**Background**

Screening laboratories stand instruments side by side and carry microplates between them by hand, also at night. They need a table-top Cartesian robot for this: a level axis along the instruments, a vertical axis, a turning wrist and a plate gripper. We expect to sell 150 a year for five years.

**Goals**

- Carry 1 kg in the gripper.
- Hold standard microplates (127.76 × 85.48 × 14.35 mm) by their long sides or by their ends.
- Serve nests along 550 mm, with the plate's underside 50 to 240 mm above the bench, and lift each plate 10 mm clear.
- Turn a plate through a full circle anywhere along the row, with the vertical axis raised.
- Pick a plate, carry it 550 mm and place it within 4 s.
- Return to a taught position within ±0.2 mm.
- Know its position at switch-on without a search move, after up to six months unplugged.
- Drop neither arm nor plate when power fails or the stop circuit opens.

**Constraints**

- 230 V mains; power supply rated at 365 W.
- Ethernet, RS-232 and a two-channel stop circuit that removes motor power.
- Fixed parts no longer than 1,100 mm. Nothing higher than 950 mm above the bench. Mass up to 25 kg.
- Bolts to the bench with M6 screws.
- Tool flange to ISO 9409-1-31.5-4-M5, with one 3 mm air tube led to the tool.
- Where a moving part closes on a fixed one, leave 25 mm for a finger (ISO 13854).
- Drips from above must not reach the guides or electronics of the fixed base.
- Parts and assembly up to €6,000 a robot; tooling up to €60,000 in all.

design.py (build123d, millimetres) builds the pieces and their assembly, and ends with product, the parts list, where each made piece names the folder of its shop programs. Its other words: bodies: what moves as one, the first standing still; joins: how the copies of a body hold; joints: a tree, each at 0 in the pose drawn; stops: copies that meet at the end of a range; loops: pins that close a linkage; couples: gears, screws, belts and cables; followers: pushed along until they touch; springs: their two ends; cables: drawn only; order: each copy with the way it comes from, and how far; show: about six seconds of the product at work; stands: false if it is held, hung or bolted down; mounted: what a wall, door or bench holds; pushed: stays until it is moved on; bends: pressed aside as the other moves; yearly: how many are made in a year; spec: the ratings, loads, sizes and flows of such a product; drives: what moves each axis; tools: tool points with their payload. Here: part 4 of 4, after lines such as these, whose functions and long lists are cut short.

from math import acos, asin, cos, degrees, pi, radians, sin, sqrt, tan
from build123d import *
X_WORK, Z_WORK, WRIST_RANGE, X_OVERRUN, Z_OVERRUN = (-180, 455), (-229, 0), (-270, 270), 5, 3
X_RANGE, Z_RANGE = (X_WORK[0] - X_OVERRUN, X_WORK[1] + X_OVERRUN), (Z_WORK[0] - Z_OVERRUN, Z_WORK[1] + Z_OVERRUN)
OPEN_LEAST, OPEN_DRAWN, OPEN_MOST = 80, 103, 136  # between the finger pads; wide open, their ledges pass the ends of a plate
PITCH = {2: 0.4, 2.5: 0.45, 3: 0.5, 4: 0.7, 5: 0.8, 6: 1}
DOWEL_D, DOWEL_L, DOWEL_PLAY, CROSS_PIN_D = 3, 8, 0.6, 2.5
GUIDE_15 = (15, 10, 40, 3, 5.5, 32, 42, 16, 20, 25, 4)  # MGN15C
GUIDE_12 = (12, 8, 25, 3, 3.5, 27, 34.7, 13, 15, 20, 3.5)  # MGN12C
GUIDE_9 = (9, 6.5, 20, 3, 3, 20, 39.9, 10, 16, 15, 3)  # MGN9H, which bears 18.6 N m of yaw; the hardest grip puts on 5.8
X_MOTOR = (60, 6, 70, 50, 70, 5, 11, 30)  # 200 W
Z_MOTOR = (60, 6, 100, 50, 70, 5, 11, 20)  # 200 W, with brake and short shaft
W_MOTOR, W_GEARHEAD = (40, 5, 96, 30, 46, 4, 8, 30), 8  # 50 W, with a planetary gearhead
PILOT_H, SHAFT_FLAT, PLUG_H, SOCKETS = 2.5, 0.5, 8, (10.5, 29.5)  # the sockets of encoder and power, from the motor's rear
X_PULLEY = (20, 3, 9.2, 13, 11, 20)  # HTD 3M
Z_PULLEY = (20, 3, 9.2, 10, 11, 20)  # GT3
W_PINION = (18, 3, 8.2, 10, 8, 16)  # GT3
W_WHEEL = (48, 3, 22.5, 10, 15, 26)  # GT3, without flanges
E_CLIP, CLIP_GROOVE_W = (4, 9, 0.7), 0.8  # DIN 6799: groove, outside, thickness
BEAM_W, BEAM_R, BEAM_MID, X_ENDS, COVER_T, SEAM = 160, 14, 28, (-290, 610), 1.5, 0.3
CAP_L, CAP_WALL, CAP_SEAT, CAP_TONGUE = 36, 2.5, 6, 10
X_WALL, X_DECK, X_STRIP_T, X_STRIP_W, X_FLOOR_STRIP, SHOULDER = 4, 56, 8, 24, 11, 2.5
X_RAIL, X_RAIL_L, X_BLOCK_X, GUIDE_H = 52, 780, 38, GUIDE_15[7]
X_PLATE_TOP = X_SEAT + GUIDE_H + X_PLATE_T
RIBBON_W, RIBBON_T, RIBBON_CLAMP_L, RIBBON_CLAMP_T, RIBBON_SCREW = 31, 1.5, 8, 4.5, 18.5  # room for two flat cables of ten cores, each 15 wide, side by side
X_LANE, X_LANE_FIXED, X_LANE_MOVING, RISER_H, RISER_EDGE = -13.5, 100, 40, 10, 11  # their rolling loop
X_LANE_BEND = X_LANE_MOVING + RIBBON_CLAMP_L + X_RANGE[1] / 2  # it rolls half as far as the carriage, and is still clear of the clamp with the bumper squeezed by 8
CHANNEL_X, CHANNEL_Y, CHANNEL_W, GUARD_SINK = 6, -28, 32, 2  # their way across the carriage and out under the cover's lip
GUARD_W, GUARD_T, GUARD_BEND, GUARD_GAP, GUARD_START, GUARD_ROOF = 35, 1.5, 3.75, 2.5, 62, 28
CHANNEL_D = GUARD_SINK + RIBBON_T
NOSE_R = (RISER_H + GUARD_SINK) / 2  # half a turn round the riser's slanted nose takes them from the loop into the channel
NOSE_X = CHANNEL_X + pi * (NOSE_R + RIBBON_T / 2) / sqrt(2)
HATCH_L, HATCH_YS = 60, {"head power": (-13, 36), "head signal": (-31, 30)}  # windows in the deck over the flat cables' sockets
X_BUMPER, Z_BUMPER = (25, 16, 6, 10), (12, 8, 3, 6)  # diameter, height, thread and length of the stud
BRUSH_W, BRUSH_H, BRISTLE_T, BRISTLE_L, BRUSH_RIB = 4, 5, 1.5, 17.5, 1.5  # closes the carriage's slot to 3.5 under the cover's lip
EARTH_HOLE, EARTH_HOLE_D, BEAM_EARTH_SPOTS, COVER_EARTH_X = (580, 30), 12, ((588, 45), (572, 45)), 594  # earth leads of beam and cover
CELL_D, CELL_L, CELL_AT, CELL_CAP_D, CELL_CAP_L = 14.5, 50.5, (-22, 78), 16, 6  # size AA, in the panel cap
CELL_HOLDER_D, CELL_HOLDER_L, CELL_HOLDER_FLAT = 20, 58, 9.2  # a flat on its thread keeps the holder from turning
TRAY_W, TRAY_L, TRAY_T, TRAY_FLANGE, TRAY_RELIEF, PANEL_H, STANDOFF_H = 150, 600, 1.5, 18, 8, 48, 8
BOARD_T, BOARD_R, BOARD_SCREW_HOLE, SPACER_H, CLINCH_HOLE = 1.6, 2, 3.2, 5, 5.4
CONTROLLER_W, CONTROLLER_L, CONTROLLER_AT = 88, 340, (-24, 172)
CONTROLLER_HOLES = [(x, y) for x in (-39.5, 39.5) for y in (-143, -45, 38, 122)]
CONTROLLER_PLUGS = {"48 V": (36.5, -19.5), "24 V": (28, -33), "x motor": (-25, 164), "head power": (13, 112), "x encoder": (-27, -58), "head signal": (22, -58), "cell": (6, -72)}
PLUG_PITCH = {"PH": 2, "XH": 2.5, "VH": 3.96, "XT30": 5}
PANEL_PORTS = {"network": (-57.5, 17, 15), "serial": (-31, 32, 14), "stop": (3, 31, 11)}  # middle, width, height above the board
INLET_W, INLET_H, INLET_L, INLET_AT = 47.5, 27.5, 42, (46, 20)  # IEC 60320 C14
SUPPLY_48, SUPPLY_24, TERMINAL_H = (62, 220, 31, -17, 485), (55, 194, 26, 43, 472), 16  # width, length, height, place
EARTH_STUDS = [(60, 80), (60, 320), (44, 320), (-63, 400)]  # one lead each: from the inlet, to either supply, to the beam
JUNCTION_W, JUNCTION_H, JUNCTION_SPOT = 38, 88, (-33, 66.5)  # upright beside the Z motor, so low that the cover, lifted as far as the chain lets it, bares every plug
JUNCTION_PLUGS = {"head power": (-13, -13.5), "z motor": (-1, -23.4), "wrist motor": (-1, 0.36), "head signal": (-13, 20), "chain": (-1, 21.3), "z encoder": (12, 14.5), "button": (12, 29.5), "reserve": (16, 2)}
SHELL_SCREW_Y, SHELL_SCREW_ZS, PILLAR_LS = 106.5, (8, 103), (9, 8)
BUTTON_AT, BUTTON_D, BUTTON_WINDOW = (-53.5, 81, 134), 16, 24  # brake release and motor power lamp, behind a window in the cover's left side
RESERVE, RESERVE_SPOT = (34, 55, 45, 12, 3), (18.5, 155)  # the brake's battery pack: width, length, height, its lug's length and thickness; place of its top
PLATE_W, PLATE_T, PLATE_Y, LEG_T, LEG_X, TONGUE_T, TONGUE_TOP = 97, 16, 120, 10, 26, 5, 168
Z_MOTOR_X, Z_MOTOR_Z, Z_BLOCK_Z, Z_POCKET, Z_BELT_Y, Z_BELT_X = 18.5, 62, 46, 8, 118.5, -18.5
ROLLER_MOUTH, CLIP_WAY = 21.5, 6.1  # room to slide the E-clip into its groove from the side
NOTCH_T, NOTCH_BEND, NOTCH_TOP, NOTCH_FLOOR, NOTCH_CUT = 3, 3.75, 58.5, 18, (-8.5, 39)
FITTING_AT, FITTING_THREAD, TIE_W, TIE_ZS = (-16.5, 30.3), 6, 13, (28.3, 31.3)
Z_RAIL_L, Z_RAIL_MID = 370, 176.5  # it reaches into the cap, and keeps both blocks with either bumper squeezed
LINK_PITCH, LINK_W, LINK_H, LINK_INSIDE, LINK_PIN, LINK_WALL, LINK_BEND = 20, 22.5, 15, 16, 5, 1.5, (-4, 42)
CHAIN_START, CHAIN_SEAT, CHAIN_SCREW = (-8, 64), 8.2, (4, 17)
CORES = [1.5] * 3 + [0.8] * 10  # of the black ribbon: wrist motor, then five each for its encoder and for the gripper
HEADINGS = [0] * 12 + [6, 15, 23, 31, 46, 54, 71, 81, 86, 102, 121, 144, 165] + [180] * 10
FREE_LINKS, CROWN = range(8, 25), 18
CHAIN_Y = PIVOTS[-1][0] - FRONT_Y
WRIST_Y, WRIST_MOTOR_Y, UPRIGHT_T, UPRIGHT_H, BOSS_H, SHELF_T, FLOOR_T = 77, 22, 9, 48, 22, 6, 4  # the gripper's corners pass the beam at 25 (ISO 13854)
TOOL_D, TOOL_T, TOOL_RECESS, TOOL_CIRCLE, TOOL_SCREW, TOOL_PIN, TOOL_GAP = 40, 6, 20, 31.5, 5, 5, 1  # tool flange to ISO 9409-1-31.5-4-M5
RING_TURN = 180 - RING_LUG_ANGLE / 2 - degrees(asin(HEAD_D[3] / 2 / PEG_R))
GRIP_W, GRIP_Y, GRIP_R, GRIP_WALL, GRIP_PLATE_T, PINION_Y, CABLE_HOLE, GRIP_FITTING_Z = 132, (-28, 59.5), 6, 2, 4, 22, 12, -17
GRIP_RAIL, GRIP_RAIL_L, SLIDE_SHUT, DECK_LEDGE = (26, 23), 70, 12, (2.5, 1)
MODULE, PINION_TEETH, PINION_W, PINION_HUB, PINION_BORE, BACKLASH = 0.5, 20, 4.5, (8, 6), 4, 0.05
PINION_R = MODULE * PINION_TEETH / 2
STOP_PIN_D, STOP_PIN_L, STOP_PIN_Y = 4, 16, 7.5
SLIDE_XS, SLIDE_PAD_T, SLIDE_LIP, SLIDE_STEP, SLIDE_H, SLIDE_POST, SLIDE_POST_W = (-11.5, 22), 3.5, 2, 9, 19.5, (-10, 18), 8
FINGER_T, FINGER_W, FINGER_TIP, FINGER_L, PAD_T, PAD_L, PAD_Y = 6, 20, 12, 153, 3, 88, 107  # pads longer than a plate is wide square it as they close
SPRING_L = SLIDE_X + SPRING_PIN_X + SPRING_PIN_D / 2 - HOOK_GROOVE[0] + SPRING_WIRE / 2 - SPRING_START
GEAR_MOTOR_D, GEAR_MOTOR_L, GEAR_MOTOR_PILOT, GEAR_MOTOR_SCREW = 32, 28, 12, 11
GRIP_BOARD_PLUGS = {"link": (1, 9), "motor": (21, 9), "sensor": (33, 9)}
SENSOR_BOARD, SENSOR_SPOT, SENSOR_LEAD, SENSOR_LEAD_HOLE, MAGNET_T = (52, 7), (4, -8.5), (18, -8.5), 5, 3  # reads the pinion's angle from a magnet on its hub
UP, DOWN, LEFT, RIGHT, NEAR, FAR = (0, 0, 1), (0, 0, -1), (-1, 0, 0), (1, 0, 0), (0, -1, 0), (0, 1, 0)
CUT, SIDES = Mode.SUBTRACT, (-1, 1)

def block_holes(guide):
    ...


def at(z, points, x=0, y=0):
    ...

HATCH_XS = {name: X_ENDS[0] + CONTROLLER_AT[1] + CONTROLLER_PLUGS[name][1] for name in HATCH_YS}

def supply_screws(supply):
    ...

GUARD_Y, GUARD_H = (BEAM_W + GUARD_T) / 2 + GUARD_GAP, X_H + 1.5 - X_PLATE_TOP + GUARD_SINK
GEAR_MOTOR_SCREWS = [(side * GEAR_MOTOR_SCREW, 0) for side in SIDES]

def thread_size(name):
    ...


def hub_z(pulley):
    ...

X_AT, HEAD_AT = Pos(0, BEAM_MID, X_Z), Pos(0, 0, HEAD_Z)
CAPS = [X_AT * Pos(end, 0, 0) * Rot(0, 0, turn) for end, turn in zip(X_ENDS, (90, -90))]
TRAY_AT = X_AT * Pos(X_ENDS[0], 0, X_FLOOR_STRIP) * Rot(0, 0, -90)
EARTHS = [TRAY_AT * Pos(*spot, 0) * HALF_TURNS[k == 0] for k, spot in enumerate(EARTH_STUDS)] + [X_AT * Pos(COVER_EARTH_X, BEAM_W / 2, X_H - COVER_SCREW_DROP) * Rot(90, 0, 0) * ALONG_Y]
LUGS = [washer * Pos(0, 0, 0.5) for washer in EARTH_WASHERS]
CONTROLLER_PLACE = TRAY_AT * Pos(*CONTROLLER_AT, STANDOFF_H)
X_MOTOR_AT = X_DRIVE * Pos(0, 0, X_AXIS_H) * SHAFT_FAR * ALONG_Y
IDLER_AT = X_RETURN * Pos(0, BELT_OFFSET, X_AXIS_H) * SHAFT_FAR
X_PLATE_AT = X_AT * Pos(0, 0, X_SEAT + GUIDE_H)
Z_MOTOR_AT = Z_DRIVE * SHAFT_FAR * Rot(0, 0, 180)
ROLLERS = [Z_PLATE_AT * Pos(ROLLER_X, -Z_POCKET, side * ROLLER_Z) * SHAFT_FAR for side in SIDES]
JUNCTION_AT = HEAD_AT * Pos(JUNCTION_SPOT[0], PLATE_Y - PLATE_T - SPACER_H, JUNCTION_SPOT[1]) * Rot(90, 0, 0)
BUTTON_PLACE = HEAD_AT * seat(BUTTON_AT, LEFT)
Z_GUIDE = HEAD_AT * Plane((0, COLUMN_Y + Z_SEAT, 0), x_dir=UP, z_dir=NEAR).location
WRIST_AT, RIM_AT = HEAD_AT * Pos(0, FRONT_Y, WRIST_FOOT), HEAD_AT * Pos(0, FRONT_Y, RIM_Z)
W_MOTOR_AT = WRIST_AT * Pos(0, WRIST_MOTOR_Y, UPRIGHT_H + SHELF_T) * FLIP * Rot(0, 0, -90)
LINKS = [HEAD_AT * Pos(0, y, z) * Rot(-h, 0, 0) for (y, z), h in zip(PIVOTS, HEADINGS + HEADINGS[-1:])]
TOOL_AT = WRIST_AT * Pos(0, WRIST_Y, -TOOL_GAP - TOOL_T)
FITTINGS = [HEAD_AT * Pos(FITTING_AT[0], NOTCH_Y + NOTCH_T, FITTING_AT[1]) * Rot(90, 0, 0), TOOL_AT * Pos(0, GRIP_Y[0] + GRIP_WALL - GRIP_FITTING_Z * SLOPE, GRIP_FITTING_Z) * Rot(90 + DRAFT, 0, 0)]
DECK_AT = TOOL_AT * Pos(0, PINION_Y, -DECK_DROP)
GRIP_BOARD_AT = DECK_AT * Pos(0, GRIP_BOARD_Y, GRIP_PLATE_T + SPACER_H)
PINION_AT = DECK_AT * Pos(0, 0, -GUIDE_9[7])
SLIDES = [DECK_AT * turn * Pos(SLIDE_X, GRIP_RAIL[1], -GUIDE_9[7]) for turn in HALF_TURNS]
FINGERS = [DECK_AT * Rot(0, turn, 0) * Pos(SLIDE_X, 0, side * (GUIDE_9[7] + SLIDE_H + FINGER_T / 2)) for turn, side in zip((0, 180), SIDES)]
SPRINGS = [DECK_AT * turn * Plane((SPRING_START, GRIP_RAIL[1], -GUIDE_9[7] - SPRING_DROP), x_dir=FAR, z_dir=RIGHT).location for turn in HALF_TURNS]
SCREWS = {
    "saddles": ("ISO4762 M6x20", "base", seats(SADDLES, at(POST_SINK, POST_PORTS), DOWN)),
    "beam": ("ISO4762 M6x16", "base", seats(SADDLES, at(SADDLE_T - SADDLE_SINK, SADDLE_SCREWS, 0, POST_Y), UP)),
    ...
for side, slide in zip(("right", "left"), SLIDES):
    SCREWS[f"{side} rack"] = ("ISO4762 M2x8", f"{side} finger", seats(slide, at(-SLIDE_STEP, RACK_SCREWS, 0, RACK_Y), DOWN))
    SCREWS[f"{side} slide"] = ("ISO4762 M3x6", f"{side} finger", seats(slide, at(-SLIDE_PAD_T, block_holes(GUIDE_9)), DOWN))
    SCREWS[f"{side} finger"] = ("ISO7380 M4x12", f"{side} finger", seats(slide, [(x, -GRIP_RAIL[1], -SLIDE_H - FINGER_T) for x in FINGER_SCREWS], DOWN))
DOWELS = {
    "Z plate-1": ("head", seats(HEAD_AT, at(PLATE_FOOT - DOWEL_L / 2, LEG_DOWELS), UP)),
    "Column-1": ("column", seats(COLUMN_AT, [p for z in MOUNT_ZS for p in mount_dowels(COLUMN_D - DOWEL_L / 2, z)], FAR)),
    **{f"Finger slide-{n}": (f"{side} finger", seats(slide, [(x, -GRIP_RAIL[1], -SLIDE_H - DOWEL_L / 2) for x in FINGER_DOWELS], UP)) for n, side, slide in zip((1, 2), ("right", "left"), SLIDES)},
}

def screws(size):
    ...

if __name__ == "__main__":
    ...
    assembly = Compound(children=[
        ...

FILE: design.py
        *screws("ISO7380 M3x8"),  # Button screw M3x8
        *screws("ISO7380 M3x10"),  # Button screw M3x10
        *screws("ISO7380 M3x12"),  # Button screw M3x12
        *screws("ISO7380 M4x12"),  # Button screw M4x12
    ])


# ---- The product ----

def named(piece, *numbers):
    return [f"{piece}-{n}" for n in numbers]


def one(*pieces):
    return [f"{piece}-1" for piece in pieces]


def screw_piece(size):
    return {"ISO4762": "Cap screw", "ISO7380": "Button screw", "ISO10642": "Sunk screw", "ISO4026": "Set screw"}[size.split()[0]] + " " + size.split()[1]


SCREW_NAMES, counted = {}, {}
for job, (size, _, places) in SCREWS.items():
    first = counted.get(size, 0) + 1
    counted[size] = first + len(places) - 1
    SCREW_NAMES[job] = named(screw_piece(size), *range(first, counted[size] + 1))

DOWEL_NAMES, numbers = {}, iter(range(1, 99))
for holder, (_, places) in DOWELS.items():
    DOWEL_NAMES[holder] = named("Dowel", *[next(numbers) for _ in places])


def point(place, *local):
    return [round(v, 3) for v in (place * Pos(*local or (0, 0, 0))).position]


def direction(place, way=UP):
    return [round(b - a, 3) for a, b in zip(point(place), point(place, *way))]


def put(names, way=None, travel=80):
    return {"put": names} if way is None else {"put": names, "from": list(way), "travel": travel}


def drive(*jobs):
    """Steps that drive the screws of these jobs, one for each way that they come from."""
    steps = {}
    for job in jobs:
        for name, place in zip(SCREW_NAMES[job], SCREWS[job][2]):
            steps.setdefault((job, *direction(place)), put([], direction(place), thread_size(SCREWS[job][0])[1] + 2))["put"].append(name)
    return list(steps.values())


def aside(name, steps, way, travel=80):
    return [{"group": name, "steps": steps}, put(["@" + name], way, travel)]


def thread(m, start, way, depth, male=False, pitch=None):
    return {"male": male, "d": m, "pitch": pitch or PITCH[m], "from": list(start), "to": [s + w * depth for s, w in zip(start, way)]}


def made(name, material, finish, **more):
    return {name: {"folder": name.lower().replace(" ", "_"), "material": material, "finish": finish, **more}}


def bought(name, what, material, finish, grams, **more):
    return {name: {"bought": what, "material": material, "finish": finish, "grams": grams, **more}}


def servo(axis, what, grams):
    what += ", shaft with flat and cross hole"
    return {**bought(f"{axis} motor", what, "aluminium", "black paint", 0.8 * grams), **bought(f"{axis} rotor", what, "steel", "steel", 0.2 * grams)}


def guide_block(guide, kind, grams):
    return bought(f"Block {guide[0]}", f"ball guide block MGN{guide[0]}{kind}", "steel", "steel", grams, threads=[thread(guide[3], p, DOWN, guide[10] + 0.3) for p in at(guide[7], block_holes(guide))])


def supply(name, what, sizes, grams):
    return bought(name, what, "aluminium", "aluminium", grams, threads=[thread(3, p, UP, 5.5) for p in at(0, supply_screws(sizes))])


def timing_pulley(name, profile, pulley, grams):
    what = f"timing pulley {profile}, {pulley[0]} teeth, bore {pulley[4]}" + ", hub cross-drilled" * (pulley != W_WHEEL)
    return bought(name, what, "aluminium", "aluminium", grams, threads=[thread(3, (pulley[5] / 2, 0, hub_z(pulley)), LEFT, (pulley[5] - pulley[4]) / 2)])


def bumper(name, sizes, grams):
    d, height, m, stud = sizes
    return bought(name, f"urethane bumper {d} x {height} with M{m} stud", "rubber", "black rubber", grams, threads=[thread(m, (0, 0, 0), DOWN, stud, True)])


PLATE, PROFILE, SHEET, STAINLESS = "aluminium 6061-T6", "aluminium 6063-T6", "aluminium 5052-H32", "stainless steel 303"
WHITE, BLACK = "#f1f2f4 paint", "#1d2027 plastic"
CHAIN, Z_BELT, UNION = "cable chain, zipper type 07.16, R28, with end brackets", "timing belt GT3 x 9, glass cords, open length", "push-in bulkhead union for 3 mm tube, M6 x 0.75"
BRUSH, CELL_HOLDER = f"strip brush, back {BRUSH_W} x {BRUSH_H}, soft nylon bristles {BRISTLE_L} high", "panel holder for one AA cell, with screw cap and nut"

pieces = {}
for name in ("X beam", "Column", "Post"):
    pieces |= made(name, PROFILE, WHITE)
for name in ("Foot", "Saddle", "Column cap", "Column foot", "Wrist housing", "Gripper plate"):
    pieces |= made(name, PLATE, WHITE)
for name in ("X cover", "Notch plate", "Wrist top"):
    pieces |= made(name, SHEET, WHITE)
for name in ("Panel cap", "End cap"):
    pieces |= made(name, "PA12", WHITE)
for name in ("Carriage cover", "Wrist cover", "Gripper cover"):
    pieces |= made(name, "ABS", WHITE)
for name in ("Motor bracket", "Idler holder", "Stop block", "Striker", "Belt clamp", "X carriage", "Roller", "Belt jaw", "Belt tensioner", "Wrist motor plate", "Wrist bracket", "Wrist rim",
             "Gripper post", "Gripper deck", "Finger slide", "Finger"):
    pieces |= made(name, PLATE, "aluminium")
for name in ("Idler axle", "Roller axle", "Spindle", "Bearing spacer", "Pinion", "Spring post", "Spring pin"):
    pieces |= made(name, STAINLESS, "stainless steel")
for name, mask in (("Controller board", "green"), ("Junction board", "black"), ("Gripper board", "green"), ("Sensor board", "green")):
    pieces |= made(name, "FR4", mask)
for entry in (
    made("Z plate", PLATE, "#17181b paint"), made("Electronics tray", SHEET, "aluminium"), made("Cable guard", SHEET, "aluminium"), made("Button bracket", SHEET, "aluminium"),
    made("Ribbon clamp", "PA12", BLACK), made("Ribbon riser", "PA12", BLACK), made("Rack", "brass C360", "brass"), made("Finger pad", "rubber NBR", "black rubber"),
    made("Belt anchor", "mild steel S235", "blackened steel"), made("Stop ring", "acetal (POM)", "white plastic"), made("Grip spring", "spring steel", "steel"),
    servo("X", "brushless servo motor 200 W 48 V, 0.64 N m, 60 mm flange, absolute multi-turn encoder", 800),
    servo("Z", "brushless servo motor 200 W 48 V, 0.64 N m, 60 mm flange, absolute multi-turn encoder, spring-applied brake 24 V 1.27 N m", 1200),
    servo("Wrist", f"brushless servo motor 50 W 48 V, 0.16 N m, with {W_GEARHEAD}:1 planetary gearhead, 40 mm flange, absolute multi-turn encoder", 650),
    bought("Gripper motor", "flat brushless gear motor 24 V 8 W, 0.2 N m, with encoder", "aluminium", "black paint", 95, threads=[thread(2.5, p, UP, 5) for p in at(0, GEAR_MOTOR_SCREWS)]),
    bought("Gripper motor shaft", "flat brushless gear motor 24 V 8 W, 0.2 N m, with encoder", "steel", "steel", 8),
    bought("Pinion magnet", f"neodymium ring magnet {PINION_HUB[0]} x {PINION_BORE} x {MAGNET_T}, magnetised across its diameter", "steel", "nickel", 0.9),
    bought("X rail", f"ball guide rail MGN15 x {X_RAIL_L}", "steel", "steel", 825),
    bought("Z rail", f"ball guide rail MGN12 x {Z_RAIL_L}", "steel", "steel", 235), bought("Finger rail", f"ball guide rail MGN9 x {GRIP_RAIL_L}", "steel", "steel", 27),
    guide_block(GUIDE_15, "C", 59), guide_block(GUIDE_12, "C", 34), guide_block(GUIDE_9, "H", 26),
    timing_pulley("X pulley", "HTD 3M", X_PULLEY, 10), timing_pulley("Z pulley", "GT3", Z_PULLEY, 9),
    timing_pulley("Wrist pinion", "GT3", W_PINION, 7), timing_pulley("Wrist wheel", "GT3", W_WHEEL, 45),
    bought("Idler", f"toothed idler pulley HTD 3M, {X_PULLEY[0]} teeth, with seats for two 686 bearings", "aluminium", "aluminium", 7),
    bought("X belt", "timing belt HTD 3M x 12, steel cords, open length 1659", "TPU", "grey rubber", 47),
    bought("Z belt", Z_BELT, "rubber", "#6f7684 rubber", 10), bought("Z belt wrap", Z_BELT, "rubber", "#6f7684 rubber", 2),
    bought("Wrist belt", "timing belt GT3 x 9, closed, 213 long", "rubber", "black rubber", 5),
    *[bought(name, f"slotted spring pin ISO 8752 {CROSS_PIN_D} x {pulley[5]}", "spring steel", "blackened steel", 0.5) for name, pulley in (("Pulley pin", X_PULLEY), ("Pinion pin", W_PINION))],
    bumper("X bumper", X_BUMPER, 14), bumper("Bumper", Z_BUMPER, 2),
    bought("Brush back", BRUSH, "aluminium", "aluminium", 30), bought("Bristles", BRUSH, "PA6", "black plastic", 20, flexible=True),
    bought("Backup cell", "primary cell AA, lithium thionyl chloride, 3.6 V 2.4 Ah", "steel", "#5a3d8a plastic", 18),
    bought("Cell holder", CELL_HOLDER, "PA6", "black plastic", 10, threads=[thread(CELL_HOLDER_D, (0, 0, 0), DOWN, 10, True, 1), thread(CELL_CAP_D, (0, 0, 2), DOWN, CELL_CAP_L + 2, False, 1)]),
    bought("Cell cap", CELL_HOLDER, "PA6", "black plastic", 3, threads=[thread(CELL_CAP_D, (0, 0, 0), DOWN, CELL_CAP_L, True, 1)]),
    bought("Holder nut", "panel nut M20 x 1, 24 across flats", "PA6", "black plastic", 1, threads=[thread(CELL_HOLDER_D, (0, 0, 0), UP, 3, False, 1)]),
    *[bought(name, f"hexagon pillar M3 x {length}, male and female", "brass", "nickel", 1.5, threads=[thread(3, (0, 0, 0), DOWN, 6, True), thread(3, (0, 0, length), DOWN, length - 1.5)])
      for name, length in zip(("Lower pillar", "Upper pillar"), PILLAR_LS)],
    bought("Brake button", "momentary push button 16 mm, two poles, 24 V 3 A, with ring lamp 24 V", "stainless steel", "stainless steel", 14, threads=[thread(BUTTON_D, (0, 0, 0), DOWN, 12, True, 1)]),
    bought("Button nut", "panel nut M16 x 1, 19 across flats", "brass", "nickel", 3, threads=[thread(BUTTON_D, (0, 0, 0), UP, 3, False, 1)]),
    bought("Brake reserve", "battery pack NiMH 24 V 0.3 Ah, 20 cells 2/3 AAA of low self-discharge, in a case with a lug for two M3 screws", "PA6", "black plastic", 150),
    bought("Chain link", CHAIN, "PA6", BLACK, 2.6), bought("Chain fixed end", CHAIN, "PA6", BLACK, 3), bought("Chain moving end", CHAIN, "PA6", BLACK, 3),
    bought("Cable tie", "cable tie 2.5 x 100", "PA6", "black plastic", 0.2),
    bought("Air fitting", UNION, "brass", "nickel", 4, threads=[thread(FITTING_THREAD, (0, 0, 0), UP, 7.5, True, 0.75)]), bought("Fitting collet", UNION, "acetal (POM)", "black plastic", 0.1),
    bought("Fitting nut", "bulkhead nut M6 x 0.75, 8 across flats", "brass", "nickel", 0.6, threads=[thread(FITTING_THREAD, (0, 0, 0), UP, 2.5, False, 0.75)]),
    bought("Fitting washer", "washer 6.2 x 11 x 0.8", "brass", "nickel", 0.4),
    bought("Lock nut", "shaft lock nut KM2, M15 x 1", "steel", "blackened steel", 10, threads=[thread(15, (0, 0, 0), UP, 5, False, 1)]),
    bought("Spacer", f"board spacer 3.2 x 6 x {SPACER_H}", "PA6", "white plastic", 0.1),
    supply("Motor supply", "enclosed power supply 90-264 V AC to 48 V 300 W", SUPPLY_48, 680),
    supply("Logic supply", "enclosed power supply 90-264 V AC to 24 V 65 W", SUPPLY_24, 350),
    bought("Mains inlet", "mains inlet IEC 60320 C14 250 V 6 A with two-pole switch, fuse and filter", "PA6", "black plastic", 70),
    bought("Earth lug", "ring terminal M4", "copper", "tin", 1), bought("Toothed washer", "toothed lock washer DIN 6798 A 4.3", "steel", "zinc steel", 0.2),
    bought("Cable bush", f"snap-in nylon cable bush for a {CABLE_HOLE} mm hole", "PA6", "black plastic", 0.4),
    bought("Deck bush", f"snap-in nylon cable bush for a {EARTH_HOLE_D} mm hole in {X_WALL} mm plate", "PA6", "black plastic", 0.3),
):
    pieces |= entry
pieces |= {name: {"bought": what} for name, what in {
    "Insert": "INSERT M3x4", "Standoff": f"STANDOFF M3x{STANDOFF_H}", "Earth stud": "STUD M4x12", "Nut": "ISO4032 M4", "Clinch nut": "CLINCH M4",
    "Dowel": f"ISO2338 {DOWEL_D}x{DOWEL_L}", "Flange dowel": f"ISO2338 {TOOL_PIN}x{DOWEL_L}", "Stop pin": f"ISO2338 {STOP_PIN_D}x{STOP_PIN_L}", "E-clip": f"DIN6799 {E_CLIP[0]}",
    "Idler bearing inner": "BEARING 686", "Idler bearing outer": "BEARING 686", "Roller inner": "BEARING 695", "Roller outer": "BEARING 695",
    "Wrist bearing inner": "BEARING 6902", "Wrist bearing outer": "BEARING 6902"}.items()}
pieces |= {screw_piece(size): {"bought": size, "finish": "stainless steel" if size.startswith("ISO7380") else "blackened steel"} for size in counted}

CHAIN_PARTS = one("Chain fixed end") + named("Chain link", *range(1, len(HEADINGS) + 1)) + one("Chain moving end")
LINK_BODIES = ["head" if k < FREE_LINKS.start else f"link {k + 1}" if k in FREE_LINKS else "column" for k in range(len(HEADINGS))]
TENSION_NUT = f"Nut-{len(EARTHS) + 1}"
bodies = {
    "base": one("X beam"),
    "x rotor": one("X rotor", "X pulley", "Pulley pin"),
    "x idler": one("Idler") + named("Idler bearing outer", 1, 2),
    "head": one("X carriage", "Ribbon riser", "Cable guard", "Z plate", "Z motor", "Z belt wrap", "Junction board", "Notch plate", "Air fitting", "Fitting collet", "Fitting washer",
                "Fitting nut", "Carriage cover", "Button bracket", "Brake button", "Button nut", "Brake reserve", "Chain fixed end")
    + named("Belt clamp", 1, 2) + named("Striker", 1, 2) + named("Block 15", 1, 2, 3, 4) + named("Block 12", 1, 2) + named("Ribbon clamp", 2) + named("Bumper", 1, 2) + named("Roller axle", 1, 2) + named("E-clip", 2, 3)
    + named("Roller inner", 1, 2, 3, 4) + named("Spacer", 1, 2, 3) + named("Cable tie", 1, 2) + named("Lower pillar", 1, 2) + named("Upper pillar", 1, 2),
    "z rotor": one("Z rotor", "Z pulley") + named("Pulley pin", 2),
    "lower roller": named("Roller", 1) + named("Roller outer", 1, 2),
    "upper roller": named("Roller", 2) + named("Roller outer", 3, 4),
    "column": one("Column", "Z rail", "Column cap", "Column foot", "Z belt", "Belt anchor", "Belt tensioner", "Wrist housing", "Wrist motor plate", "Wrist motor", "Wrist belt",
                  "Wrist bracket", "Wrist rim", "Wrist top", "Wrist cover", "Chain moving end") + named("Belt jaw", 1, 2) + named("Wrist bearing outer", 1, 2)
    + [TENSION_NUT] + named("Cable tie", 3, 4),
    "wrist rotor": one("Wrist rotor", "Wrist pinion", "Pinion pin"),
    "gripper": one("Spindle", "Bearing spacer", "Wrist wheel", "Lock nut", "Gripper plate", "Flange dowel", "Cable bush", "Gripper deck", "Gripper board", "Sensor board", "Gripper motor", "Gripper cover")
    + named("Wrist bearing inner", 1, 2) + named("Gripper post", 1, 2, 3, 4) + named("Stop pin", 1, 2) + named("Spacer", 4, 5) + named("Finger rail", 1, 2) + named("Spring post", 1, 2) + named("Grip spring", 1, 2)
    + ["Air fitting-2", "Fitting collet-2", "Fitting washer-2", "Fitting nut-2"],
    "stop ring": one("Stop ring"),
    "grip rotor": one("Gripper motor shaft", "Pinion", "Pinion magnet"),
    **{f"{side} finger": [f"{piece}-{n}" for piece in ("Finger slide", "Block 9", "Rack", "Spring pin", "Finger", "Finger pad")] for n, side in ((1, "right"), (2, "left"))},
}
for k, body in enumerate(LINK_BODIES):
    bodies.setdefault(body, []).append(f"Chain link-{k + 1}")
for job, (_, body, _) in SCREWS.items():
    bodies[body] += SCREW_NAMES[job]
for holder, (body, _) in DOWELS.items():
    bodies[body] += DOWEL_NAMES[holder]


def slide(name, on, moves, place, axis, travel):
    return {"name": name, "type": "slide", "on": on, "moves": moves, "at": point(place), "axis": list(axis), "range": list(travel)}


def wheel(name, on, place):
    return {"name": name, "type": "hinge", "on": on, "moves": name, "at": point(place), "axis": direction(place)}


def link_joint(k):
    """Links before the crown hang on the head, the others on the column."""
    pivot, on, axis = (k, k - 1, LEFT) if k < CROWN else (k + 1, k + 1, RIGHT)
    bend = HEADINGS[pivot] - HEADINGS[pivot - 1]
    return {"name": LINK_BODIES[k], "type": "hinge", "on": LINK_BODIES[on], "moves": LINK_BODIES[k], "at": point(LINKS[pivot]), "axis": list(axis), "range": [end - bend for end in LINK_BEND], "limp": True}


GRIP_RANGE = ((OPEN_LEAST - OPEN_DRAWN) / 2, (OPEN_MOST - OPEN_DRAWN) / 2)
RING_RANGE = [side * round(RING_TURN, 1) for side in SIDES]
joints = [
    slide("x", "base", "head", X_PLATE_AT, RIGHT, X_RANGE),
    slide("z", "head", "column", Z_GUIDE * Pos(Z_MOTOR_Z, 0, 0), UP, Z_RANGE),
    {"name": "wrist", "type": "hinge", "on": "column", "moves": "gripper", "at": point(TOOL_AT), "axis": list(UP), "range": list(WRIST_RANGE)},
    wheel("stop ring", "gripper", TOOL_AT) | {"range": RING_RANGE},
    slide("grip", "gripper", "right finger", SLIDES[0], RIGHT, GRIP_RANGE),
    slide("left finger", "gripper", "left finger", SLIDES[1], LEFT, GRIP_RANGE),
    wheel("x rotor", "base", X_MOTOR_AT), wheel("x idler", "base", IDLER_AT),
    wheel("z rotor", "head", Z_MOTOR_AT), wheel("lower roller", "head", ROLLERS[0]), wheel("upper roller", "head", ROLLERS[1]),
    wheel("wrist rotor", "column", W_MOTOR_AT), wheel("grip rotor", "gripper", PINION_AT),
    *[link_joint(k) for k in (*range(FREE_LINKS.start, CROWN), *range(FREE_LINKS[-1], CROWN - 1, -1))],
]


couples = [
    {"follows": "x rotor", "drive": "x", "ratio": 360 / (X_PULLEY[0] * X_PULLEY[1]), "between": one("X pulley", "Belt clamp"), "belt": "X belt-1"},
    {"follows": "x idler", "drive": "x rotor", "between": one("Idler", "X pulley"), "belt": "X belt-1"},
    {"follows": "z rotor", "drive": "z", "ratio": -360 / (Z_PULLEY[0] * Z_PULLEY[1]), "between": one("Z pulley", "Z belt"), "belt": "Z belt wrap-1"},
    {"follows": "lower roller", "drive": "z", "between": one("Roller", "Z belt"), "friction": True},
    {"follows": "upper roller", "drive": "z", "between": ["Roller-2", "Z belt-1"], "friction": True},
    {"follows": "wrist rotor", "drive": "wrist", "between": one("Wrist pinion", "Wrist wheel"), "belt": "Wrist belt-1"},
    {"follows": "grip rotor", "drive": "grip", "ratio": -180 / pi / PINION_R, "between": one("Pinion", "Rack")},
    {"follows": "left finger", "drive": "grip rotor", "ratio": -PINION_R * pi / 180, "between": ["Rack-2", "Pinion-1"]},
]


def on(body, place, *corners):
    return [(body, Vector(point(place, *corner))) for corner in corners]


def waypoint(body, spot, way):
    return [body, [round(v, 2) for v in spot], [round(v, 3) for v in way]]


def laid(d, *corners, bend=4):
    """Points of a cable that runs straight between corners and takes each with a radius of so many diameters."""
    ways = [(b - a).normalized() for (_, a), (_, b) in zip(corners, corners[1:])]
    spots = [(*corners[0], ways[0])]
    for (body, corner), before, after in zip(corners[1:], ways, ways[1:]):
        reach = bend * d * tan(radians(before.get_angle(after)) / 2)
        spots += [(body, corner - before * reach, before), (body, corner + after * reach, after)] if reach > 0.2 else [(body, corner, after)]
    return [waypoint(*spot) for spot in spots + [(*corners[-1], ways[-1])]]


def cable(d, colour, *corners):
    return {"d": d, "finish": f"{colour} plastic", "through": laid(d, *corners)}


def plug(body, place, spot, rise, shift=0):
    """From a socket's pad straight up off its board."""
    return on(body, place, (spot[0] + shift, spot[1], BOARD_T), (spot[0] + shift, spot[1], rise))


def controller_plug(name, rise, shift=0):
    return plug("base", CONTROLLER_PLACE, CONTROLLER_PLUGS[name], rise, shift)


def flat_plug(name, way, reach, shift=0):
    """Out of a right-angle plug, level with the controller."""
    start = Vector(*CONTROLLER_PLUGS[name], BOARD_T + 3) + Vector(UP).cross(Vector(way)) * shift
    return on("base", CONTROLLER_PLACE, start, start + Vector(way) * reach)


def junction_plug(name, y, shift=0):
    """Its plugs' rows stand upright."""
    across, up = JUNCTION_PLUGS[name]
    return plug("head", JUNCTION_AT, (across, up + shift), PLATE_Y - PLATE_T - SPACER_H - y)


def motor_plug(body, place, motor, socket, reach, shift=0):
    """Into the power (1) or encoder (0) socket on a motor's side."""
    face, z = motor[0] / 2 + PLUG_H, SOCKETS[socket] - motor[2]
    return on(body, place, (face + reach, shift, z), (face, shift, z))


def terminal(supply, k, rise):
    """Down on to terminal k of a supply: +V, -V, earth, neutral, live."""
    x, y = supply[3] + 9 * (k - 2), supply[4] - supply[1] / 2 + 6
    return on("base", TRAY_AT, (x, y, rise), (x, y, TRAY_T + TERMINAL_H))


def mains_lead(colour, supply, k, x, turn, rise):
    start, end = on("base", TRAY_AT, (x, INLET_L - TRAY_T, rise), (x, turn, rise)), terminal(supply, k, rise)
    return cable(1.8, colour, *start, *on("base", TRAY_AT, (supply[3] + 9 * (k - 2), turn + 8, rise)), *end)


def motor_supply_lead(k, colour):
    """Out of the controller's side, along the tray's floor and across to terminal k."""
    start = flat_plug("48 V", RIGHT, 24 + 3 * k, PLUG_PITCH["XT30"] * (0.5 - k))
    lane, cross = CONTROLLER_AT[0] + CONTROLLER_PLUGS["48 V"][0] + 24 + 3 * k, 350 + 3 * k
    return cable(2, colour, *start, *on("base", TRAY_AT, (lane, cross, 15), (SUPPLY_48[3] + 9 * (k - 2), cross, 15 + 3 * k)), *terminal(SUPPLY_48, k, 34))


def cell_lead(side, colour):
    """From a tag of the holder down to the deck, and through the first hatch."""
    y, deck = CELL_AT[0] - 2 * side, X_DECK + 0.7
    tag = X_ENDS[0] - CAP_L + CELL_HOLDER_L
    return cable(1.3, colour, *on("base", X_AT, (tag, y, CELL_AT[1]), (tag + 8, y, CELL_AT[1]), (tag + 12, y, deck), (HATCH_XS["head signal"] - HATCH_L / 2 + side, y, deck)),
                 *reversed(controller_plug("cell", deck - X_FLOOR_STRIP - STANDOFF_H, side * PLUG_PITCH["PH"] / 2)))


def round_nose(across, angle):
    """A core's place on its half turn of a 45 degree helix round the riser's nose."""
    r, turn = NOSE_R + RIBBON_T / 2, radians(angle)
    along, out = Vector(-1, 1).normalized(), Vector(-1, -1).normalized()
    axis = Vector(point(X_AT, NOSE_X - across, X_LANE + across, X_PLATE_TOP + RISER_H - NOSE_R))
    return waypoint("head", axis + (along * turn + out * sin(turn) + Vector(UP) * cos(turn)) * r, (along + out * cos(turn) - Vector(UP) * sin(turn)).normalized())


def flat_core(k):
    """Core k of the two flat cables: up through a hatch, round the rolling loop and the riser's nose, along the channel, round the guard, and up to the junction board.
    A support band carries them from clamp to clamp only; beyond they are plain ribbon, which is slit into its cores from the guard on, and at the hatches."""
    name, series = (("head power", "VH"), ("head signal", "PH"))[k // 10]
    half, across, pin = RIBBON_T / 2, RIBBON_T * (9.5 - k), PLUG_PITCH[series] * (k % 10 - 4.5)
    deck, riser, channel, roof = X_DECK + half, X_PLATE_TOP + RISER_H + half, X_PLATE_TOP - CHANNEL_D + half, X_PLATE_TOP - GUARD_SINK + GUARD_H + GUARD_T + half
    y, x, upright, r = X_LANE + across, CHANNEL_X - across, GUARD_Y + GUARD_T / 2 + half, (riser - deck) / 2
    lane, (socket_x, socket_z) = 75 - RIBBON_T * k, (a + b for a, b in zip(JUNCTION_SPOT, JUNCTION_PLUGS[name]))
    fixed = laid(RIBBON_T, *controller_plug(name, deck - X_FLOOR_STRIP - STANDOFF_H, pin), *on("base", X_AT, (HATCH_XS[name] + HATCH_L, y, deck), (X_LANE_FIXED, y, deck)))
    loop = [waypoint("base", point(X_AT, X_LANE_BEND + r * sin(a), y, deck + r - r * cos(a)), (cos(a), 0, sin(a))) for a in (0, pi / 2, pi)]
    clamp = waypoint("head", point(X_AT, X_LANE_MOVING + RIBBON_CLAMP_L / 2, y, riser), LEFT)
    head = laid(RIBBON_T, *on("head", X_AT, (x, GUARD_START, channel), (x, upright, channel), (x, upright, roof), (x, lane - BEAM_MID, roof)),
                *on("head", HEAD_AT, (socket_x, lane, 8), (socket_x, lane, socket_z + pin)), junction_plug(name, lane, pin)[0])
    return {"d": RIBBON_T, "finish": "grey plastic", "through": [*fixed, *loop, clamp, *[round_nose(across, angle) for angle in range(0, 181, 45)], *head]}


def in_chain(x, y, tied):
    """Through the middle of every link; over the first and last links a core drifts between x and where the ties hold it."""
    spots = [point(link, tied + (x - tied) * min(k / 6, (len(HEADINGS) - 1 - k) / 6, 1), y, LINK_PITCH / 2) for k, link in enumerate(LINKS[:-1])]
    return [[body, spot, direction(link)] for body, spot, link in zip(LINK_BODIES, spots, LINKS)]

def ribbon_core(k, *end):
    """Core k of the black ribbon: from the junction board out through the notch, up the chain and down the wrist."""
    d, lane, rise = CORES[k], CHAIN_START[0] + 2, NOTCH_FLOOR + NOTCH_T + 1.5
    tied = sum(CORES[:k]) + (d - sum(CORES)) / 2
    y = 69 - tied
    start = junction_plug("wrist motor", y, PLUG_PITCH["VH"] * (k - 1)) if k < 3 else junction_plug("chain", y, PLUG_PITCH["XH"] * (k - 7.5))
    head = laid(RIBBON_T, *start, *on("head", HEAD_AT, (tied - 20, y, rise + 1), (tied, 46 + tied / 2, rise), (tied, 22, rise), (tied, lane, 15), (tied, lane, CHAIN_START[1] - 6)))
    wrist = laid(RIBBON_T, *on("column", RIM_AT, (tied, CHAIN_Y - 2, -20), (tied, CHAIN_Y - 2, -66)), *end)
    return {"d": d, "finish": "black plastic", "through": head + in_chain(tied + 1.5, 2, tied) + wrist}


def to_wrist_motor(k):
    """Three cores go to the power socket, five to the encoder's."""
    socket, shift = (1, CORES[k] * (k - 1) - 4) if k < 3 else (0, CORES[k] * (k - 5) - 1.5)
    reach = 8 + 6 * socket
    front = WRIST_MOTOR_Y + W_MOTOR[0] / 2 + PLUG_H + reach
    return ribbon_core(k, *on("column", WRIST_AT, (shift, front, 160)), *motor_plug("column", W_MOTOR_AT, W_MOTOR, socket, reach, shift))


def to_gripper(k):
    x = (k - 10) * CORES[k]
    return ribbon_core(k, *on("column", WRIST_AT, (x + 7, 60, 160), (x + 7, WRIST_Y + 1.5, 100), (x, WRIST_Y + 1.5, 62)),
                       *on("gripper", TOOL_AT, (x, 1.5, -8)), *reversed(plug("gripper", GRIP_BOARD_AT, GRIP_BOARD_PLUGS["link"], 12, 2 * (10 - k))))


def air_line():
    """3 mm tube from the union in the notch plate through the hollow spindle to the one on the gripper, where a suction cup or a nozzle is plugged in."""
    lane, x, bore_y = CHAIN_START[0] - 1.1, -6.2, -2.3
    head = laid(3, *on("head", FITTINGS[0], (0, 0, -13), (0, 0, -48)), *on("head", HEAD_AT, (11, 50, 27.5), (10, 22, 26), (5.5, lane - 1.5, 6.5), (0, lane - 0.4, 30), (-1, lane - 1, CHAIN_START[1] - 8)))
    wrist = laid(3, *on("column", RIM_AT, (-0.5, CHAIN_Y + 1, -20), (-0.5, CHAIN_Y + 1, -66)), *on("column", WRIST_AT, (-12, 60, 165), (-12, WRIST_Y + bore_y, 105), (0, WRIST_Y + bore_y, 62)),
                 *on("gripper", TOOL_AT, (0, bore_y, GRIP_FITTING_Z)), *on("gripper", FITTINGS[1], (0, 0, -13)), bend=3.3)
    return {"d": 3, "finish": "#f4f1ea plastic", "through": head + in_chain(x, -1, -0.5) + wrist}


def lug(n, reach=8):
    """Out of the barrel of earth lug n."""
    return on("base", LUGS[n - 1], (0, 14, 1.8), (0, 14 + reach, 1.8))


def earth_lead(start, *corners):
    return cable(1.8, "#8fbf2a", *lug(start), *corners)


def stop_link(channel):
    """Closes one stop channel at the panel's plug until the cell's stop button is wired in its place."""
    x, z = PANEL_PORTS["stop"][0] + 9 - 6 * channel, STANDOFF_H + BOARD_T + 2.5
    return cable(1, "red", *on("base", TRAY_AT, (x + 1.5, 0, z), (x + 1.5, -14, z - 2), (x - 1.5, -14, z + 8), (x - 1.5, 0, z + 3)))


# Supply rails
#   Mains, 90-264 V, 4 A: inlet with two-pole switch, fuse and filter -> both supplies
#   Earth, one lead to a terminal: inlet -> its own stud on the tray; three more studs -> either supply, and the beam; a second screw on the beam -> its cover
#   48 V, 6.3 A: motor supply -> XT30 plug -> fuse -> inrush limiter -> pole 1 of two force-guided stop relays in series -> three bridges; a chopper burns what braking gives back.
#   Once the bus is charged, and before an axis moves, a 16 A relay bridges the limiter; its coil is on the safe 24 V, so it opens with every stop
#   24 V, 2.7 A: logic supply -> VH plug -> fuse -> 5 V encoders, 3.3 V logic, stop channels, the gripper's logic, the brake button
#   Safe 24 V: that rail through pole 2 of both stop relays, whose break contacts the processor reads -> 12 V of the gates, Z brake, the gripper's bridge, lamp in the brake button
#   Backup, 3.6 V: the cell in the panel cap -> PH plug -> diode -> the three multi-turn encoders, 0.1 to 0.3 mA while the mains is off; it is changed from outside, with the mains on
#   Reserve, 24 V 0.3 Ah: the pack on the Z plate -> PH plug on the junction board -> diode -> the brake button alone; a step-up charger on that board feeds the pack 10 mA from the plain 24 V
# Loads; each phase of the three servo drives has a shunt and an amplifier about 1.65 V
#   X motor, 5.5 A, 11 A peak: bridge 1, by a 12 A right-angle plug and its own lead in the bay; X encoder: RS-485 port 1, by its own lead
#   Z motor, 5.5 A, 8.3 A peak: bridge 2, by 10 A plugs, the power flat cable and the junction board; Z encoder: port 2, by the signal flat cable
#   Z brake, 24 V 0.3 A, clamped at 29 V so that it drops in 20 ms: safe 24 V and two switches with 12 V on their gates, the processor's and the stop's; the button on the head lifts it from the plain 24 V, or from the reserve, while it is held
#   Wrist motor, 1.4 A, 1.9 A peak: bridge 3, by 10 A plugs, the power flat cable and ribbon cores 1-3; its encoder, with the backup cell's line: port 3, by the signal flat cable and ribbon cores 4-8
#   Gripper board, 24 V 1 A: safe 24 V, 24 V, ground and the RS-485 pair, by ribbon cores 9-13 through the hollow spindle; gripper motor and encoder: that board's bridge; the pinion's angle: sensor board, by its own lead
#   Stop button, outside the robot: two normally closed channels on the panel's plug feed the stop relays' coils. Opening either, or losing the mains, cuts 48 V and safe 24 V,
#   shuts the gate drivers down, and lets three more relays short the windings of X (it stops in about 100 mm from full speed), Z (it sinks at 0.1 m/s while the brake is lifted) and the wrist
# The leads of the X motor, the cell and the beam's earth, and the gripper's cores and tube, have a service loop to take off the cap, draw the tray out and lower the gripper; it is left off
BAY = X_DECK - X_STRIP_T - X_FLOOR_STRIP - STANDOFF_H
cables = [
    mains_lead("brown", SUPPLY_24, 4, 54, 345, 28), mains_lead("blue", SUPPLY_24, 3, 46, 345, 28),
    mains_lead("brown", SUPPLY_48, 4, 33, 359, 31), mains_lead("blue", SUPPLY_48, 3, 28, 355, 28),
    earth_lead(1, *on("base", TRAY_AT, (EARTH_STUDS[0][0], INLET_L + 5, 12), (EARTH_STUDS[0][0], INLET_L - TRAY_T, 12))),
    *[earth_lead(n, *on("base", TRAY_AT, (supply[3], 366, 25)), *terminal(supply, 2, 25)) for n, supply in ((2, SUPPLY_24), (3, SUPPLY_48))],
    earth_lead(4, *on("base", X_AT, (160, 63, 21), (400, 63, 21), (*EARTH_HOLE, 21), (*EARTH_HOLE, X_DECK + 22)), *on("base", LUGS[5], (0, 22, 20)), *reversed(lug(6))),
    earth_lead(7, *on("base", LUGS[6], (0, 22, 22)), *reversed(lug(5, 10))),
    *[motor_supply_lead(k, colour) for k, colour in enumerate(("red", "black"))], cell_lead(-1, "red"), cell_lead(1, "black"),
    *[cable(2, colour, *controller_plug("24 V", BAY - 1.2, 4 * k - 2), *terminal(SUPPLY_24, k, BAY - 1.2 + STANDOFF_H)) for k, colour in enumerate(("red", "black"))],
    cable(4.5, "grey", *flat_plug("x motor", FAR, 23), *on("base", X_AT, (85, 55, 28), (330, 55, BAY + 6), (420, 21, 18)), *motor_plug("base", X_MOTOR_AT, X_MOTOR, 1, 19)),
    cable(3.5, "grey", *controller_plug("x encoder", BAY - 3), *on("base", X_AT, (-150, 70.5, BAY + 16), (330, 70.5, BAY + 6), (420, 35.5, 18)), *motor_plug("base", X_MOTOR_AT, X_MOTOR, 0, 19)),
    *[flat_core(k) for k in range(20)],
    cable(3.5, "grey", *junction_plug("z motor", 58), *motor_plug("head", Z_MOTOR_AT, Z_MOTOR, 1, 17)),
    cable(3, "grey", *junction_plug("z encoder", 56), *on("head", HEAD_AT, (-35, 30, 78)), *motor_plug("head", Z_MOTOR_AT, Z_MOTOR, 0, 16)),
    cable(3, "grey", *junction_plug("button", 74), *on("head", BUTTON_PLACE, (0, 0, -45), (0, 0, -26))),
    cable(2, "grey", *junction_plug("reserve", 86), *on("head", HEAD_AT, (JUNCTION_SPOT[0] + JUNCTION_PLUGS["reserve"][0], 86, 112), (RESERVE_SPOT[0] - RESERVE[0] / 2, 86, 112))),
    *[to_wrist_motor(k) for k in range(8)], *[to_gripper(k) for k in range(8, len(CORES))], air_line(),
    *[cable(2, colour, *plug("gripper", GRIP_BOARD_AT, GRIP_BOARD_PLUGS["motor"], z - 9, shift), *on("gripper", DECK_AT, (32 + shift, 0, z), (GEAR_MOTOR_D / 2, 0, z)))
      for colour, shift, z in (("black", -3, 25), ("grey", 3, 29))],
    cable(2, "grey", *on("gripper", DECK_AT, (*SENSOR_LEAD, 0), (*SENSOR_LEAD, 21)), *reversed(plug("gripper", GRIP_BOARD_AT, GRIP_BOARD_PLUGS["sensor"], 12))),
    *[stop_link(channel) for channel in (0, 1)],
]


def motor_unit(axis, pulley, pin, job, place, holder):
    """The pulley goes on the shaft; the pin that carries its torque is pressed in, and the set screw takes up its play. Then the motor goes into its holder."""
    way = direction(place)
    return [put(one(f"{axis} motor", f"{axis} rotor")), put(one(pulley), way, 40), put([pin], direction(place, FAR), 25), *drive(job), *[put(one(h), way, 50) for h in holder]]


def bearing(kind, n, way, travel=20):
    return put([f"{kind} inner-{n}", f"{kind} outer-{n}"], way, travel)


def cap_unit(cap, place, inserts, *more):
    return aside(cap, [put(one(cap)), *[put(named("Insert", n), direction(place, way), 8) for n, way in zip(inserts, (LEFT, RIGHT))], *more], direction(place, FAR), 40)


def fitting_steps(n, *onward):
    """The union goes in from behind its wall."""
    out = direction(FITTINGS[n - 1])
    return [{"put": [f"Air fitting-{n}", f"Fitting collet-{n}"], "path": [[-12 * w for w in out], *onward]}, put(named("Fitting washer", n), out, 15), put(named("Fitting nut", n), out, 15)]


def earth_steps(n):
    stud = EARTHS[n - 1]
    return [put(named("Earth stud", n), direction(stud, DOWN), 15), *[put(named(piece, n), direction(stud), 15) for piece in ("Toothed washer", "Earth lug", "Nut")]]


def leg_steps(n):
    return [put(named("Post", n)), put(named("Saddle", n), UP, 10), put(SCREW_NAMES["saddles"][4 * n - 4:4 * n], UP, 25)]


def finger_unit(side, n):
    steps = [put(named("Finger slide", n)), put(named("Spring pin", n), DOWN, 10), put(DOWEL_NAMES[f"Finger slide-{n}"], DOWN, 10), put(named("Rack", n), UP, 10), *drive(f"{side} rack")]
    return [*aside(f"{side} slide", steps, DOWN, 30), *drive(f"{side} slide")]


def roller_unit(n):
    return aside(f"roller {n}", [put(named("Roller", n)), bearing("Roller", 2 * n - 1, NEAR), bearing("Roller", 2 * n, FAR)], FAR, 20)


STANDOFFS = named("Standoff", *range(1, len(CONTROLLER_HOLES) + 1))
order = [
    # Supports and X axis
    put(one("X beam")), *aside("left leg", leg_steps(1), DOWN, 10), *aside("right leg", leg_steps(2), DOWN, 10), *drive("beam"),
    put(named("Foot", 1, 2), DOWN, 10), *drive("feet"), put(named("X rail", 1, 2), UP), *drive("x rails"), put(named("Block 15", 1, 2, 3, 4), LEFT, 350),
    put(one("Brush back", "Bristles"), UP, 30), put(one("Deck bush"), UP, 10), put(named("Toothed washer", 6, 7), UP), put(named("Earth lug", 6, 7), UP), *drive("beam earth"),
    put(named("Stop block", 1, 2), UP), *drive("x stops"), put(one("X bumper"), RIGHT, 12), put(named("X bumper", 2), LEFT, 12),
    *aside("x drive", motor_unit("X", "X pulley", "Pulley pin-1", "x pulley", X_MOTOR_AT, ["Motor bracket"]) + drive("x motor"), UP),
    *aside("x return", [put(one("Idler holder")), put(one("Idler axle"), FAR, 20),
                        *aside("idler", [put(one("Idler")), bearing("Idler bearing", 1, NEAR), bearing("Idler bearing", 2, FAR)], FAR, 25), put(one("E-clip"), LEFT, 12)], UP), *drive("x brackets"),
    put(one("X carriage"), UP), *drive("x carriage"), put(named("Striker", 1, 2), UP), *drive("strikers"),
    {"put": one("X belt"), "in_place": "threaded"}, put(named("Belt clamp", 1, 2), UP), *drive("x belt"),
    *aside("tray", [put(one("Electronics tray")), put(STANDOFFS, DOWN, 12), put(named("Clinch nut", 1, 2), UP, 12), *[step for n in (1, 2, 3, 4) for step in earth_steps(n)],
                    put(one("Mains inlet"), LEFT, 50), put(one("Motor supply", "Logic supply"), UP), *drive("supplies"),
                    {"put": one("Controller board"), "path": [[9, 0, 0], [0, 0, 50]]}, *drive("controller")], LEFT, TRAY_L + 10), *drive("tray"),
    put(one("Ribbon riser"), UP), put(named("Ribbon clamp", 1, 2), UP), put(one("Cable guard"), UP), *drive("deck ribbon", "carriage ribbon", "cable guard"),
    *cap_unit("Panel cap", CAPS[0], (1, 3), put(one("Cell holder"), LEFT, 65), put(one("Holder nut"), RIGHT, 60)), *drive("panel cap"),
    put(one("Backup cell"), LEFT, 60), put(one("Cell cap"), LEFT, 10), *aside("x cover", [put(one("X cover")), earth_steps(5)[0]], RIGHT, X_ENDS[1] - X_ENDS[0] + 10),
    *[{"put": named(piece, 5), "path": [[0, -12, 0], [30, 0, 0]]} for piece in ("Toothed washer", "Earth lug", "Nut")],  # the cover's short earth lead, through the beam's open end
    *cap_unit("End cap", CAPS[1], (2, 4)), *drive("end cap", "x cover"),
    # Z head and column. While the plate's front is still open, the Z belt is slipped edgewise over the pulley and between the rollers; the column then closes over it
    *aside("z plate", [put(one("Z plate")), put(DOWEL_NAMES["Z plate-1"], DOWN, 10), put(named("Roller axle", 1, 2), FAR, 15), *roller_unit(1), *roller_unit(2),
                       {"put": named("E-clip", 2, 3), "path": [[-CLIP_WAY, 0, 0], [0, 10, 0]]}, put(one("Bumper"), UP, 10)], UP), *drive("z plate"),
    *aside("z drive", motor_unit("Z", "Z pulley", "Pulley pin-2", "z pulley", Z_MOTOR_AT, []), NEAR, 40), *drive("z motor"), {"put": one("Z belt wrap"), "in_place": "threaded"},
    *aside("z belt", [put(one("Belt tensioner")), put(one("Z belt"), LEFT, 10), put(named("Belt jaw", 2), LEFT, 10), *drive("lower jaw")], FAR, 30),
    *aside("column", [put(one("Column")), put(DOWEL_NAMES["Column-1"], FAR, 10), put(one("Z rail"), NEAR, 20), *drive("z rail"), put(named("Block 12", 1, 2), DOWN, 190)], FAR), *drive("z blocks"),
    put(one("Belt jaw"), LEFT, 10), put(one("Belt anchor"), UP, 30), put(one("Column cap"), UP), *drive("column cap", "upper jaw"),
    put(named("Bumper", 2), DOWN, 10), put(one("Column foot"), DOWN, 20), *drive("column foot"), put([TENSION_NUT], LEFT, 30), *drive("belt tension"),
    put(named("Spacer", 1, 2, 3), NEAR), put(one("Junction board"), LEFT, 50), *drive("z board"),
    *aside("button", [put(one("Button bracket")), put(one("Brake button"), LEFT, 30), put(one("Button nut"), RIGHT, 25)], NEAR), *drive("button bracket"),
    put(one("Brake reserve"), NEAR, 60), *drive("brake reserve"),
    *aside("notch", [put(one("Notch plate")), *fitting_steps(1)], NEAR, 110), *drive("notch plate"),
    put(one("Lower pillar", "Upper pillar"), LEFT, 8), put(["Lower pillar-2", "Upper pillar-2"], RIGHT, 8),
    put(one("Carriage cover"), UP, 240), *drive("carriage cover"),
    # Wrist
    *aside("spindle", [put(one("Wrist housing")), *drive("wrist peg"), bearing("Wrist bearing", 1, DOWN), put(one("Spindle"), DOWN, 60),
                       put(one("Bearing spacer"), UP, 50), bearing("Wrist bearing", 2, UP, 40)], FAR), *drive("wrist housing"),
    put(one("Wrist wheel"), UP, 40), *drive("wrist wheel"), put(one("Lock nut"), UP, 15),
    *aside("wrist drive", motor_unit("Wrist", "Wrist pinion", "Pinion pin-1", "wrist pinion", W_MOTOR_AT, ["Wrist motor plate"]) + drive("wrist motor"), UP),
    {"put": one("Wrist belt"), "in_place": "wound"}, *drive("motor plate"),  # the closed belt is looped over both wheels
    put(one("Wrist bracket"), FAR), *drive("wrist bracket"), put(one("Wrist rim"), UP, 20), *drive("rim"), put(one("Wrist top"), UP, 20),
    *[{"put": [link], "in_place": "threaded"} for link in CHAIN_PARTS], *drive("fixed end", "moving end"),  # the links are snapped together round the cables
    *[{"put": named("Cable tie", n), "in_place": "tied"} for n in (1, 2, 3, 4)], put(one("Wrist cover"), FAR, 100), *drive("wrist cover"),
    # Gripper: its plate stays on the flange; the rest is built, closed and tried on the bench, then plugged in and hung under the plate
    *aside("gripper plate", [put(one("Gripper plate")), put(one("Flange dowel"), UP, 12), put(one("Cable bush"), DOWN, 12), *drive("gripper peg"), put(one("Stop ring"), UP, 12)], DOWN, 20), *drive("tool flange"),
    *aside("gripper", [
        put(one("Gripper deck")), put(named("Stop pin", 1, 2), UP, 20), put(one("Gripper motor", "Gripper motor shaft"), UP, 30), *drive("gear motor"), put(one("Sensor board"), DOWN, 20), *drive("sensor board"),
        *aside("pinion", [put(one("Pinion")), put(one("Pinion magnet"), UP, 10)], DOWN, 20), *drive("pinion"),
        put(named("Finger rail", 1, 2), DOWN, 20), *drive("finger rails"), put(one("Block 9"), RIGHT, 65), put(named("Block 9", 2), LEFT, 65),
        put(named("Spring post", 1, 2), DOWN, 20), *drive("spring posts"), put(named("Gripper post", 1, 2, 3, 4), UP, 20), *drive("deck posts"),
        *finger_unit("right", 1), *finger_unit("left", 2), put(named("Grip spring", 1, 2), DOWN, 20),
        put(named("Spacer", 4, 5), UP, 20), put(one("Gripper board"), UP, 50), *drive("gripper board"), put(one("Gripper cover"), DOWN), *drive("gripper cover"), *fitting_steps(2, [0, 0, 30]),
        *[step for n in (1, 2) for step in aside(f"finger {n}", [put(named("Finger", n)), put(named("Finger pad", n), direction(FINGERS[n - 1], LEFT), 10)], DOWN, 20)],
        *drive("right finger", "left finger")], DOWN, 20), *drive("plate posts"),
]


def belt_drive(joint, axis, torque, overload, pulley, speed, **more):
    """Force at the slide from the motor's rated torque, and the overload that the controller allows for a moment."""
    force = round(torque * 2000 * pi / (pulley[0] * pulley[1]))
    return {"joint": joint, "by": one(f"{axis} motor", f"{axis} rotor"), "rated": force, "peak": round(overload * force), "speed": speed, **more}


PLATE_GRIP = (85.48 - OPEN_DRAWN) / 2  # on the long sides of a microplate
product = {
    "name": "Cartesian microplate robot",
    "yearly": 150,
    "pieces": pieces,
    "bodies": bodies,
    "joins": [
        *[[f"Insert-{n}", cap, "press"] for n, cap in enumerate(one("Panel cap", "End cap") * 2, 1)],  # set in hot
        *[[part, "Electronics tray-1", "press"] for part in STANDOFFS + named("Earth stud", 1, 2, 3, 4) + named("Clinch nut", 1, 2)], ["Earth stud-5", "X cover-1", "press"],
        ["Mains inlet-1", "Electronics tray-1", "snap"], ["Cable bush-1", "Gripper plate-1", "snap"], ["Deck bush-1", "X beam-1", "snap"],
        *[[dowel, holder, "press"] for holder, dowels in DOWEL_NAMES.items() for dowel in dowels],
        ["Flange dowel-1", "Gripper plate-1", "press"], *[[f"Stop pin-{n}", "Gripper deck-1", "press"] for n in (1, 2)],
        *[[pin, holder, "press"] for pin, pair in (("Pulley pin-1", one("X pulley", "X rotor")), ("Pulley pin-2", one("Z pulley", "Z rotor")), ("Pinion pin-1", one("Wrist pinion", "Wrist rotor"))) for holder in pair],
        ["Idler axle-1", "Idler holder-1", "press"], *[[f"Idler bearing outer-{n}", "Idler-1", "press"] for n in (1, 2)],
        *[[f"E-clip-{n}", axle, "snap"] for n, axle in enumerate(one("Idler axle") + named("Roller axle", 1, 2), 1)],
        *[[*CHAIN_PARTS[k:k + 2], "linked"] for k in range(len(HEADINGS) + 1) if not FREE_LINKS.start <= k <= FREE_LINKS.stop],
        *[[f"Cable tie-{n}", CHAIN_PARTS[-(n > 2)], "tie"] for n in (1, 2, 3, 4)],
        *[[f"Roller axle-{n}", "Z plate-1", "press"] for n in (1, 2)], *[[f"Roller outer-{n}", f"Roller-{(n + 1) // 2}", "press"] for n in (1, 2, 3, 4)],
        *[[f"Wrist bearing outer-{n}", "Wrist housing-1", "press"] for n in (1, 2)],
        *[[f"Spring pin-{n}", f"Finger slide-{n}", "press"] for n in (1, 2)],
        *[[f"Finger pad-{n}", f"Finger-{n}", "glue"] for n in (1, 2)], ["Wrist top-1", "Wrist rim-1", "glue"], ["Pinion magnet-1", "Pinion-1", "glue"], ["Brush back-1", "X beam-1", "glue"], ["Bristles-1", "Brush back-1", "crimp"],
    ],
    "joints": joints,
    "stops": [{"joint": joint, "at": end, "between": pair} for joint, travel, pairs in (
        ("x", X_RANGE, [[f"Striker-{n}", f"X bumper-{n}"] for n in (1, 2)]),
        ("z", Z_RANGE, [["Column cap-1", "Bumper-1"], ["Column foot-1", "Bumper-2"]]),
        ("stop ring", RING_RANGE, [one("Stop ring") + SCREW_NAMES["gripper peg"]] * 2),
        ("grip", GRIP_RANGE, [["Rack-1", f"Stop pin-{n}"] for n in (1, 2)])) for end, pair in zip(travel, pairs)],
    "loops": [{"between": LINK_BODIES[CROWN - 1:CROWN + 1], "at": point(LINKS[CROWN]), "axis": list(LEFT)}],
    "couples": couples,
    "bends": [["Bristles-1", piece] for piece in one("X carriage") + SCREW_NAMES["cable guard"]],  # the wing, with the two screws in it
    "followers": [{"joint": "stop ring", "between": one("Stop ring") + SCREW_NAMES["wrist peg"], "pushed": True}],
    "springs": [{"copy": f"Grip spring-{n}", "from": ["gripper", point(place)], "to": [f"{side} finger", point(place, 0, 0, SPRING_L)]} for n, side, place in zip((1, 2), ("right", "left"), SPRINGS)],
    "cables": cables,
    "drives": [
        belt_drive("x", "X", 0.64, 2, X_PULLEY, 1500), belt_drive("z", "Z", 0.64, 1.5, Z_PULLEY, 500, brake=True),
        {"joint": "wrist", "by": one("Wrist motor", "Wrist rotor"), "rated": 3, "peak": 4, "speed": 360},  # 0.16 N m through gearhead and belt, at 88 %; the peak is the belt's limit
        {"joint": "grip", "by": one("Gripper motor", "Gripper motor shaft"), "rated": 40, "peak": 60, "speed": 40},
    ],
    "tools": [{"on": "Gripper plate-1", "at": point(DECK_AT, 0, PAD_Y, -GUIDE_9[7] - SLIDE_H - FINGER_T / 2), "payload_kg": 1}],
    "order": order,
    "show": [
        {"move": {"x": -170, "grip": 10}, "seconds": 0.7}, {"move": {"z": -215}, "seconds": 0.8}, {"move": {"grip": PLATE_GRIP}, "seconds": 0.4}, {"move": {"z": -40}, "seconds": 0.7},
        {"move": {"x": 330, "wrist": 180}, "seconds": 1.3}, {"move": {"z": -215}, "seconds": 0.7}, {"move": {"grip": 10}, "seconds": 0.4}, {"move": {"z": 0}, "seconds": 0.8},
        {"move": {"x": 0, "wrist": 0, "grip": 0}, "seconds": 1},
    ],
    "stands": False,
    "mounted": named("Foot", 1, 2),
    "spec": {"grams": 22000, "volts": 230, "watts": 365},  # the mass is an estimate for the 635 mm robot on its supports
}
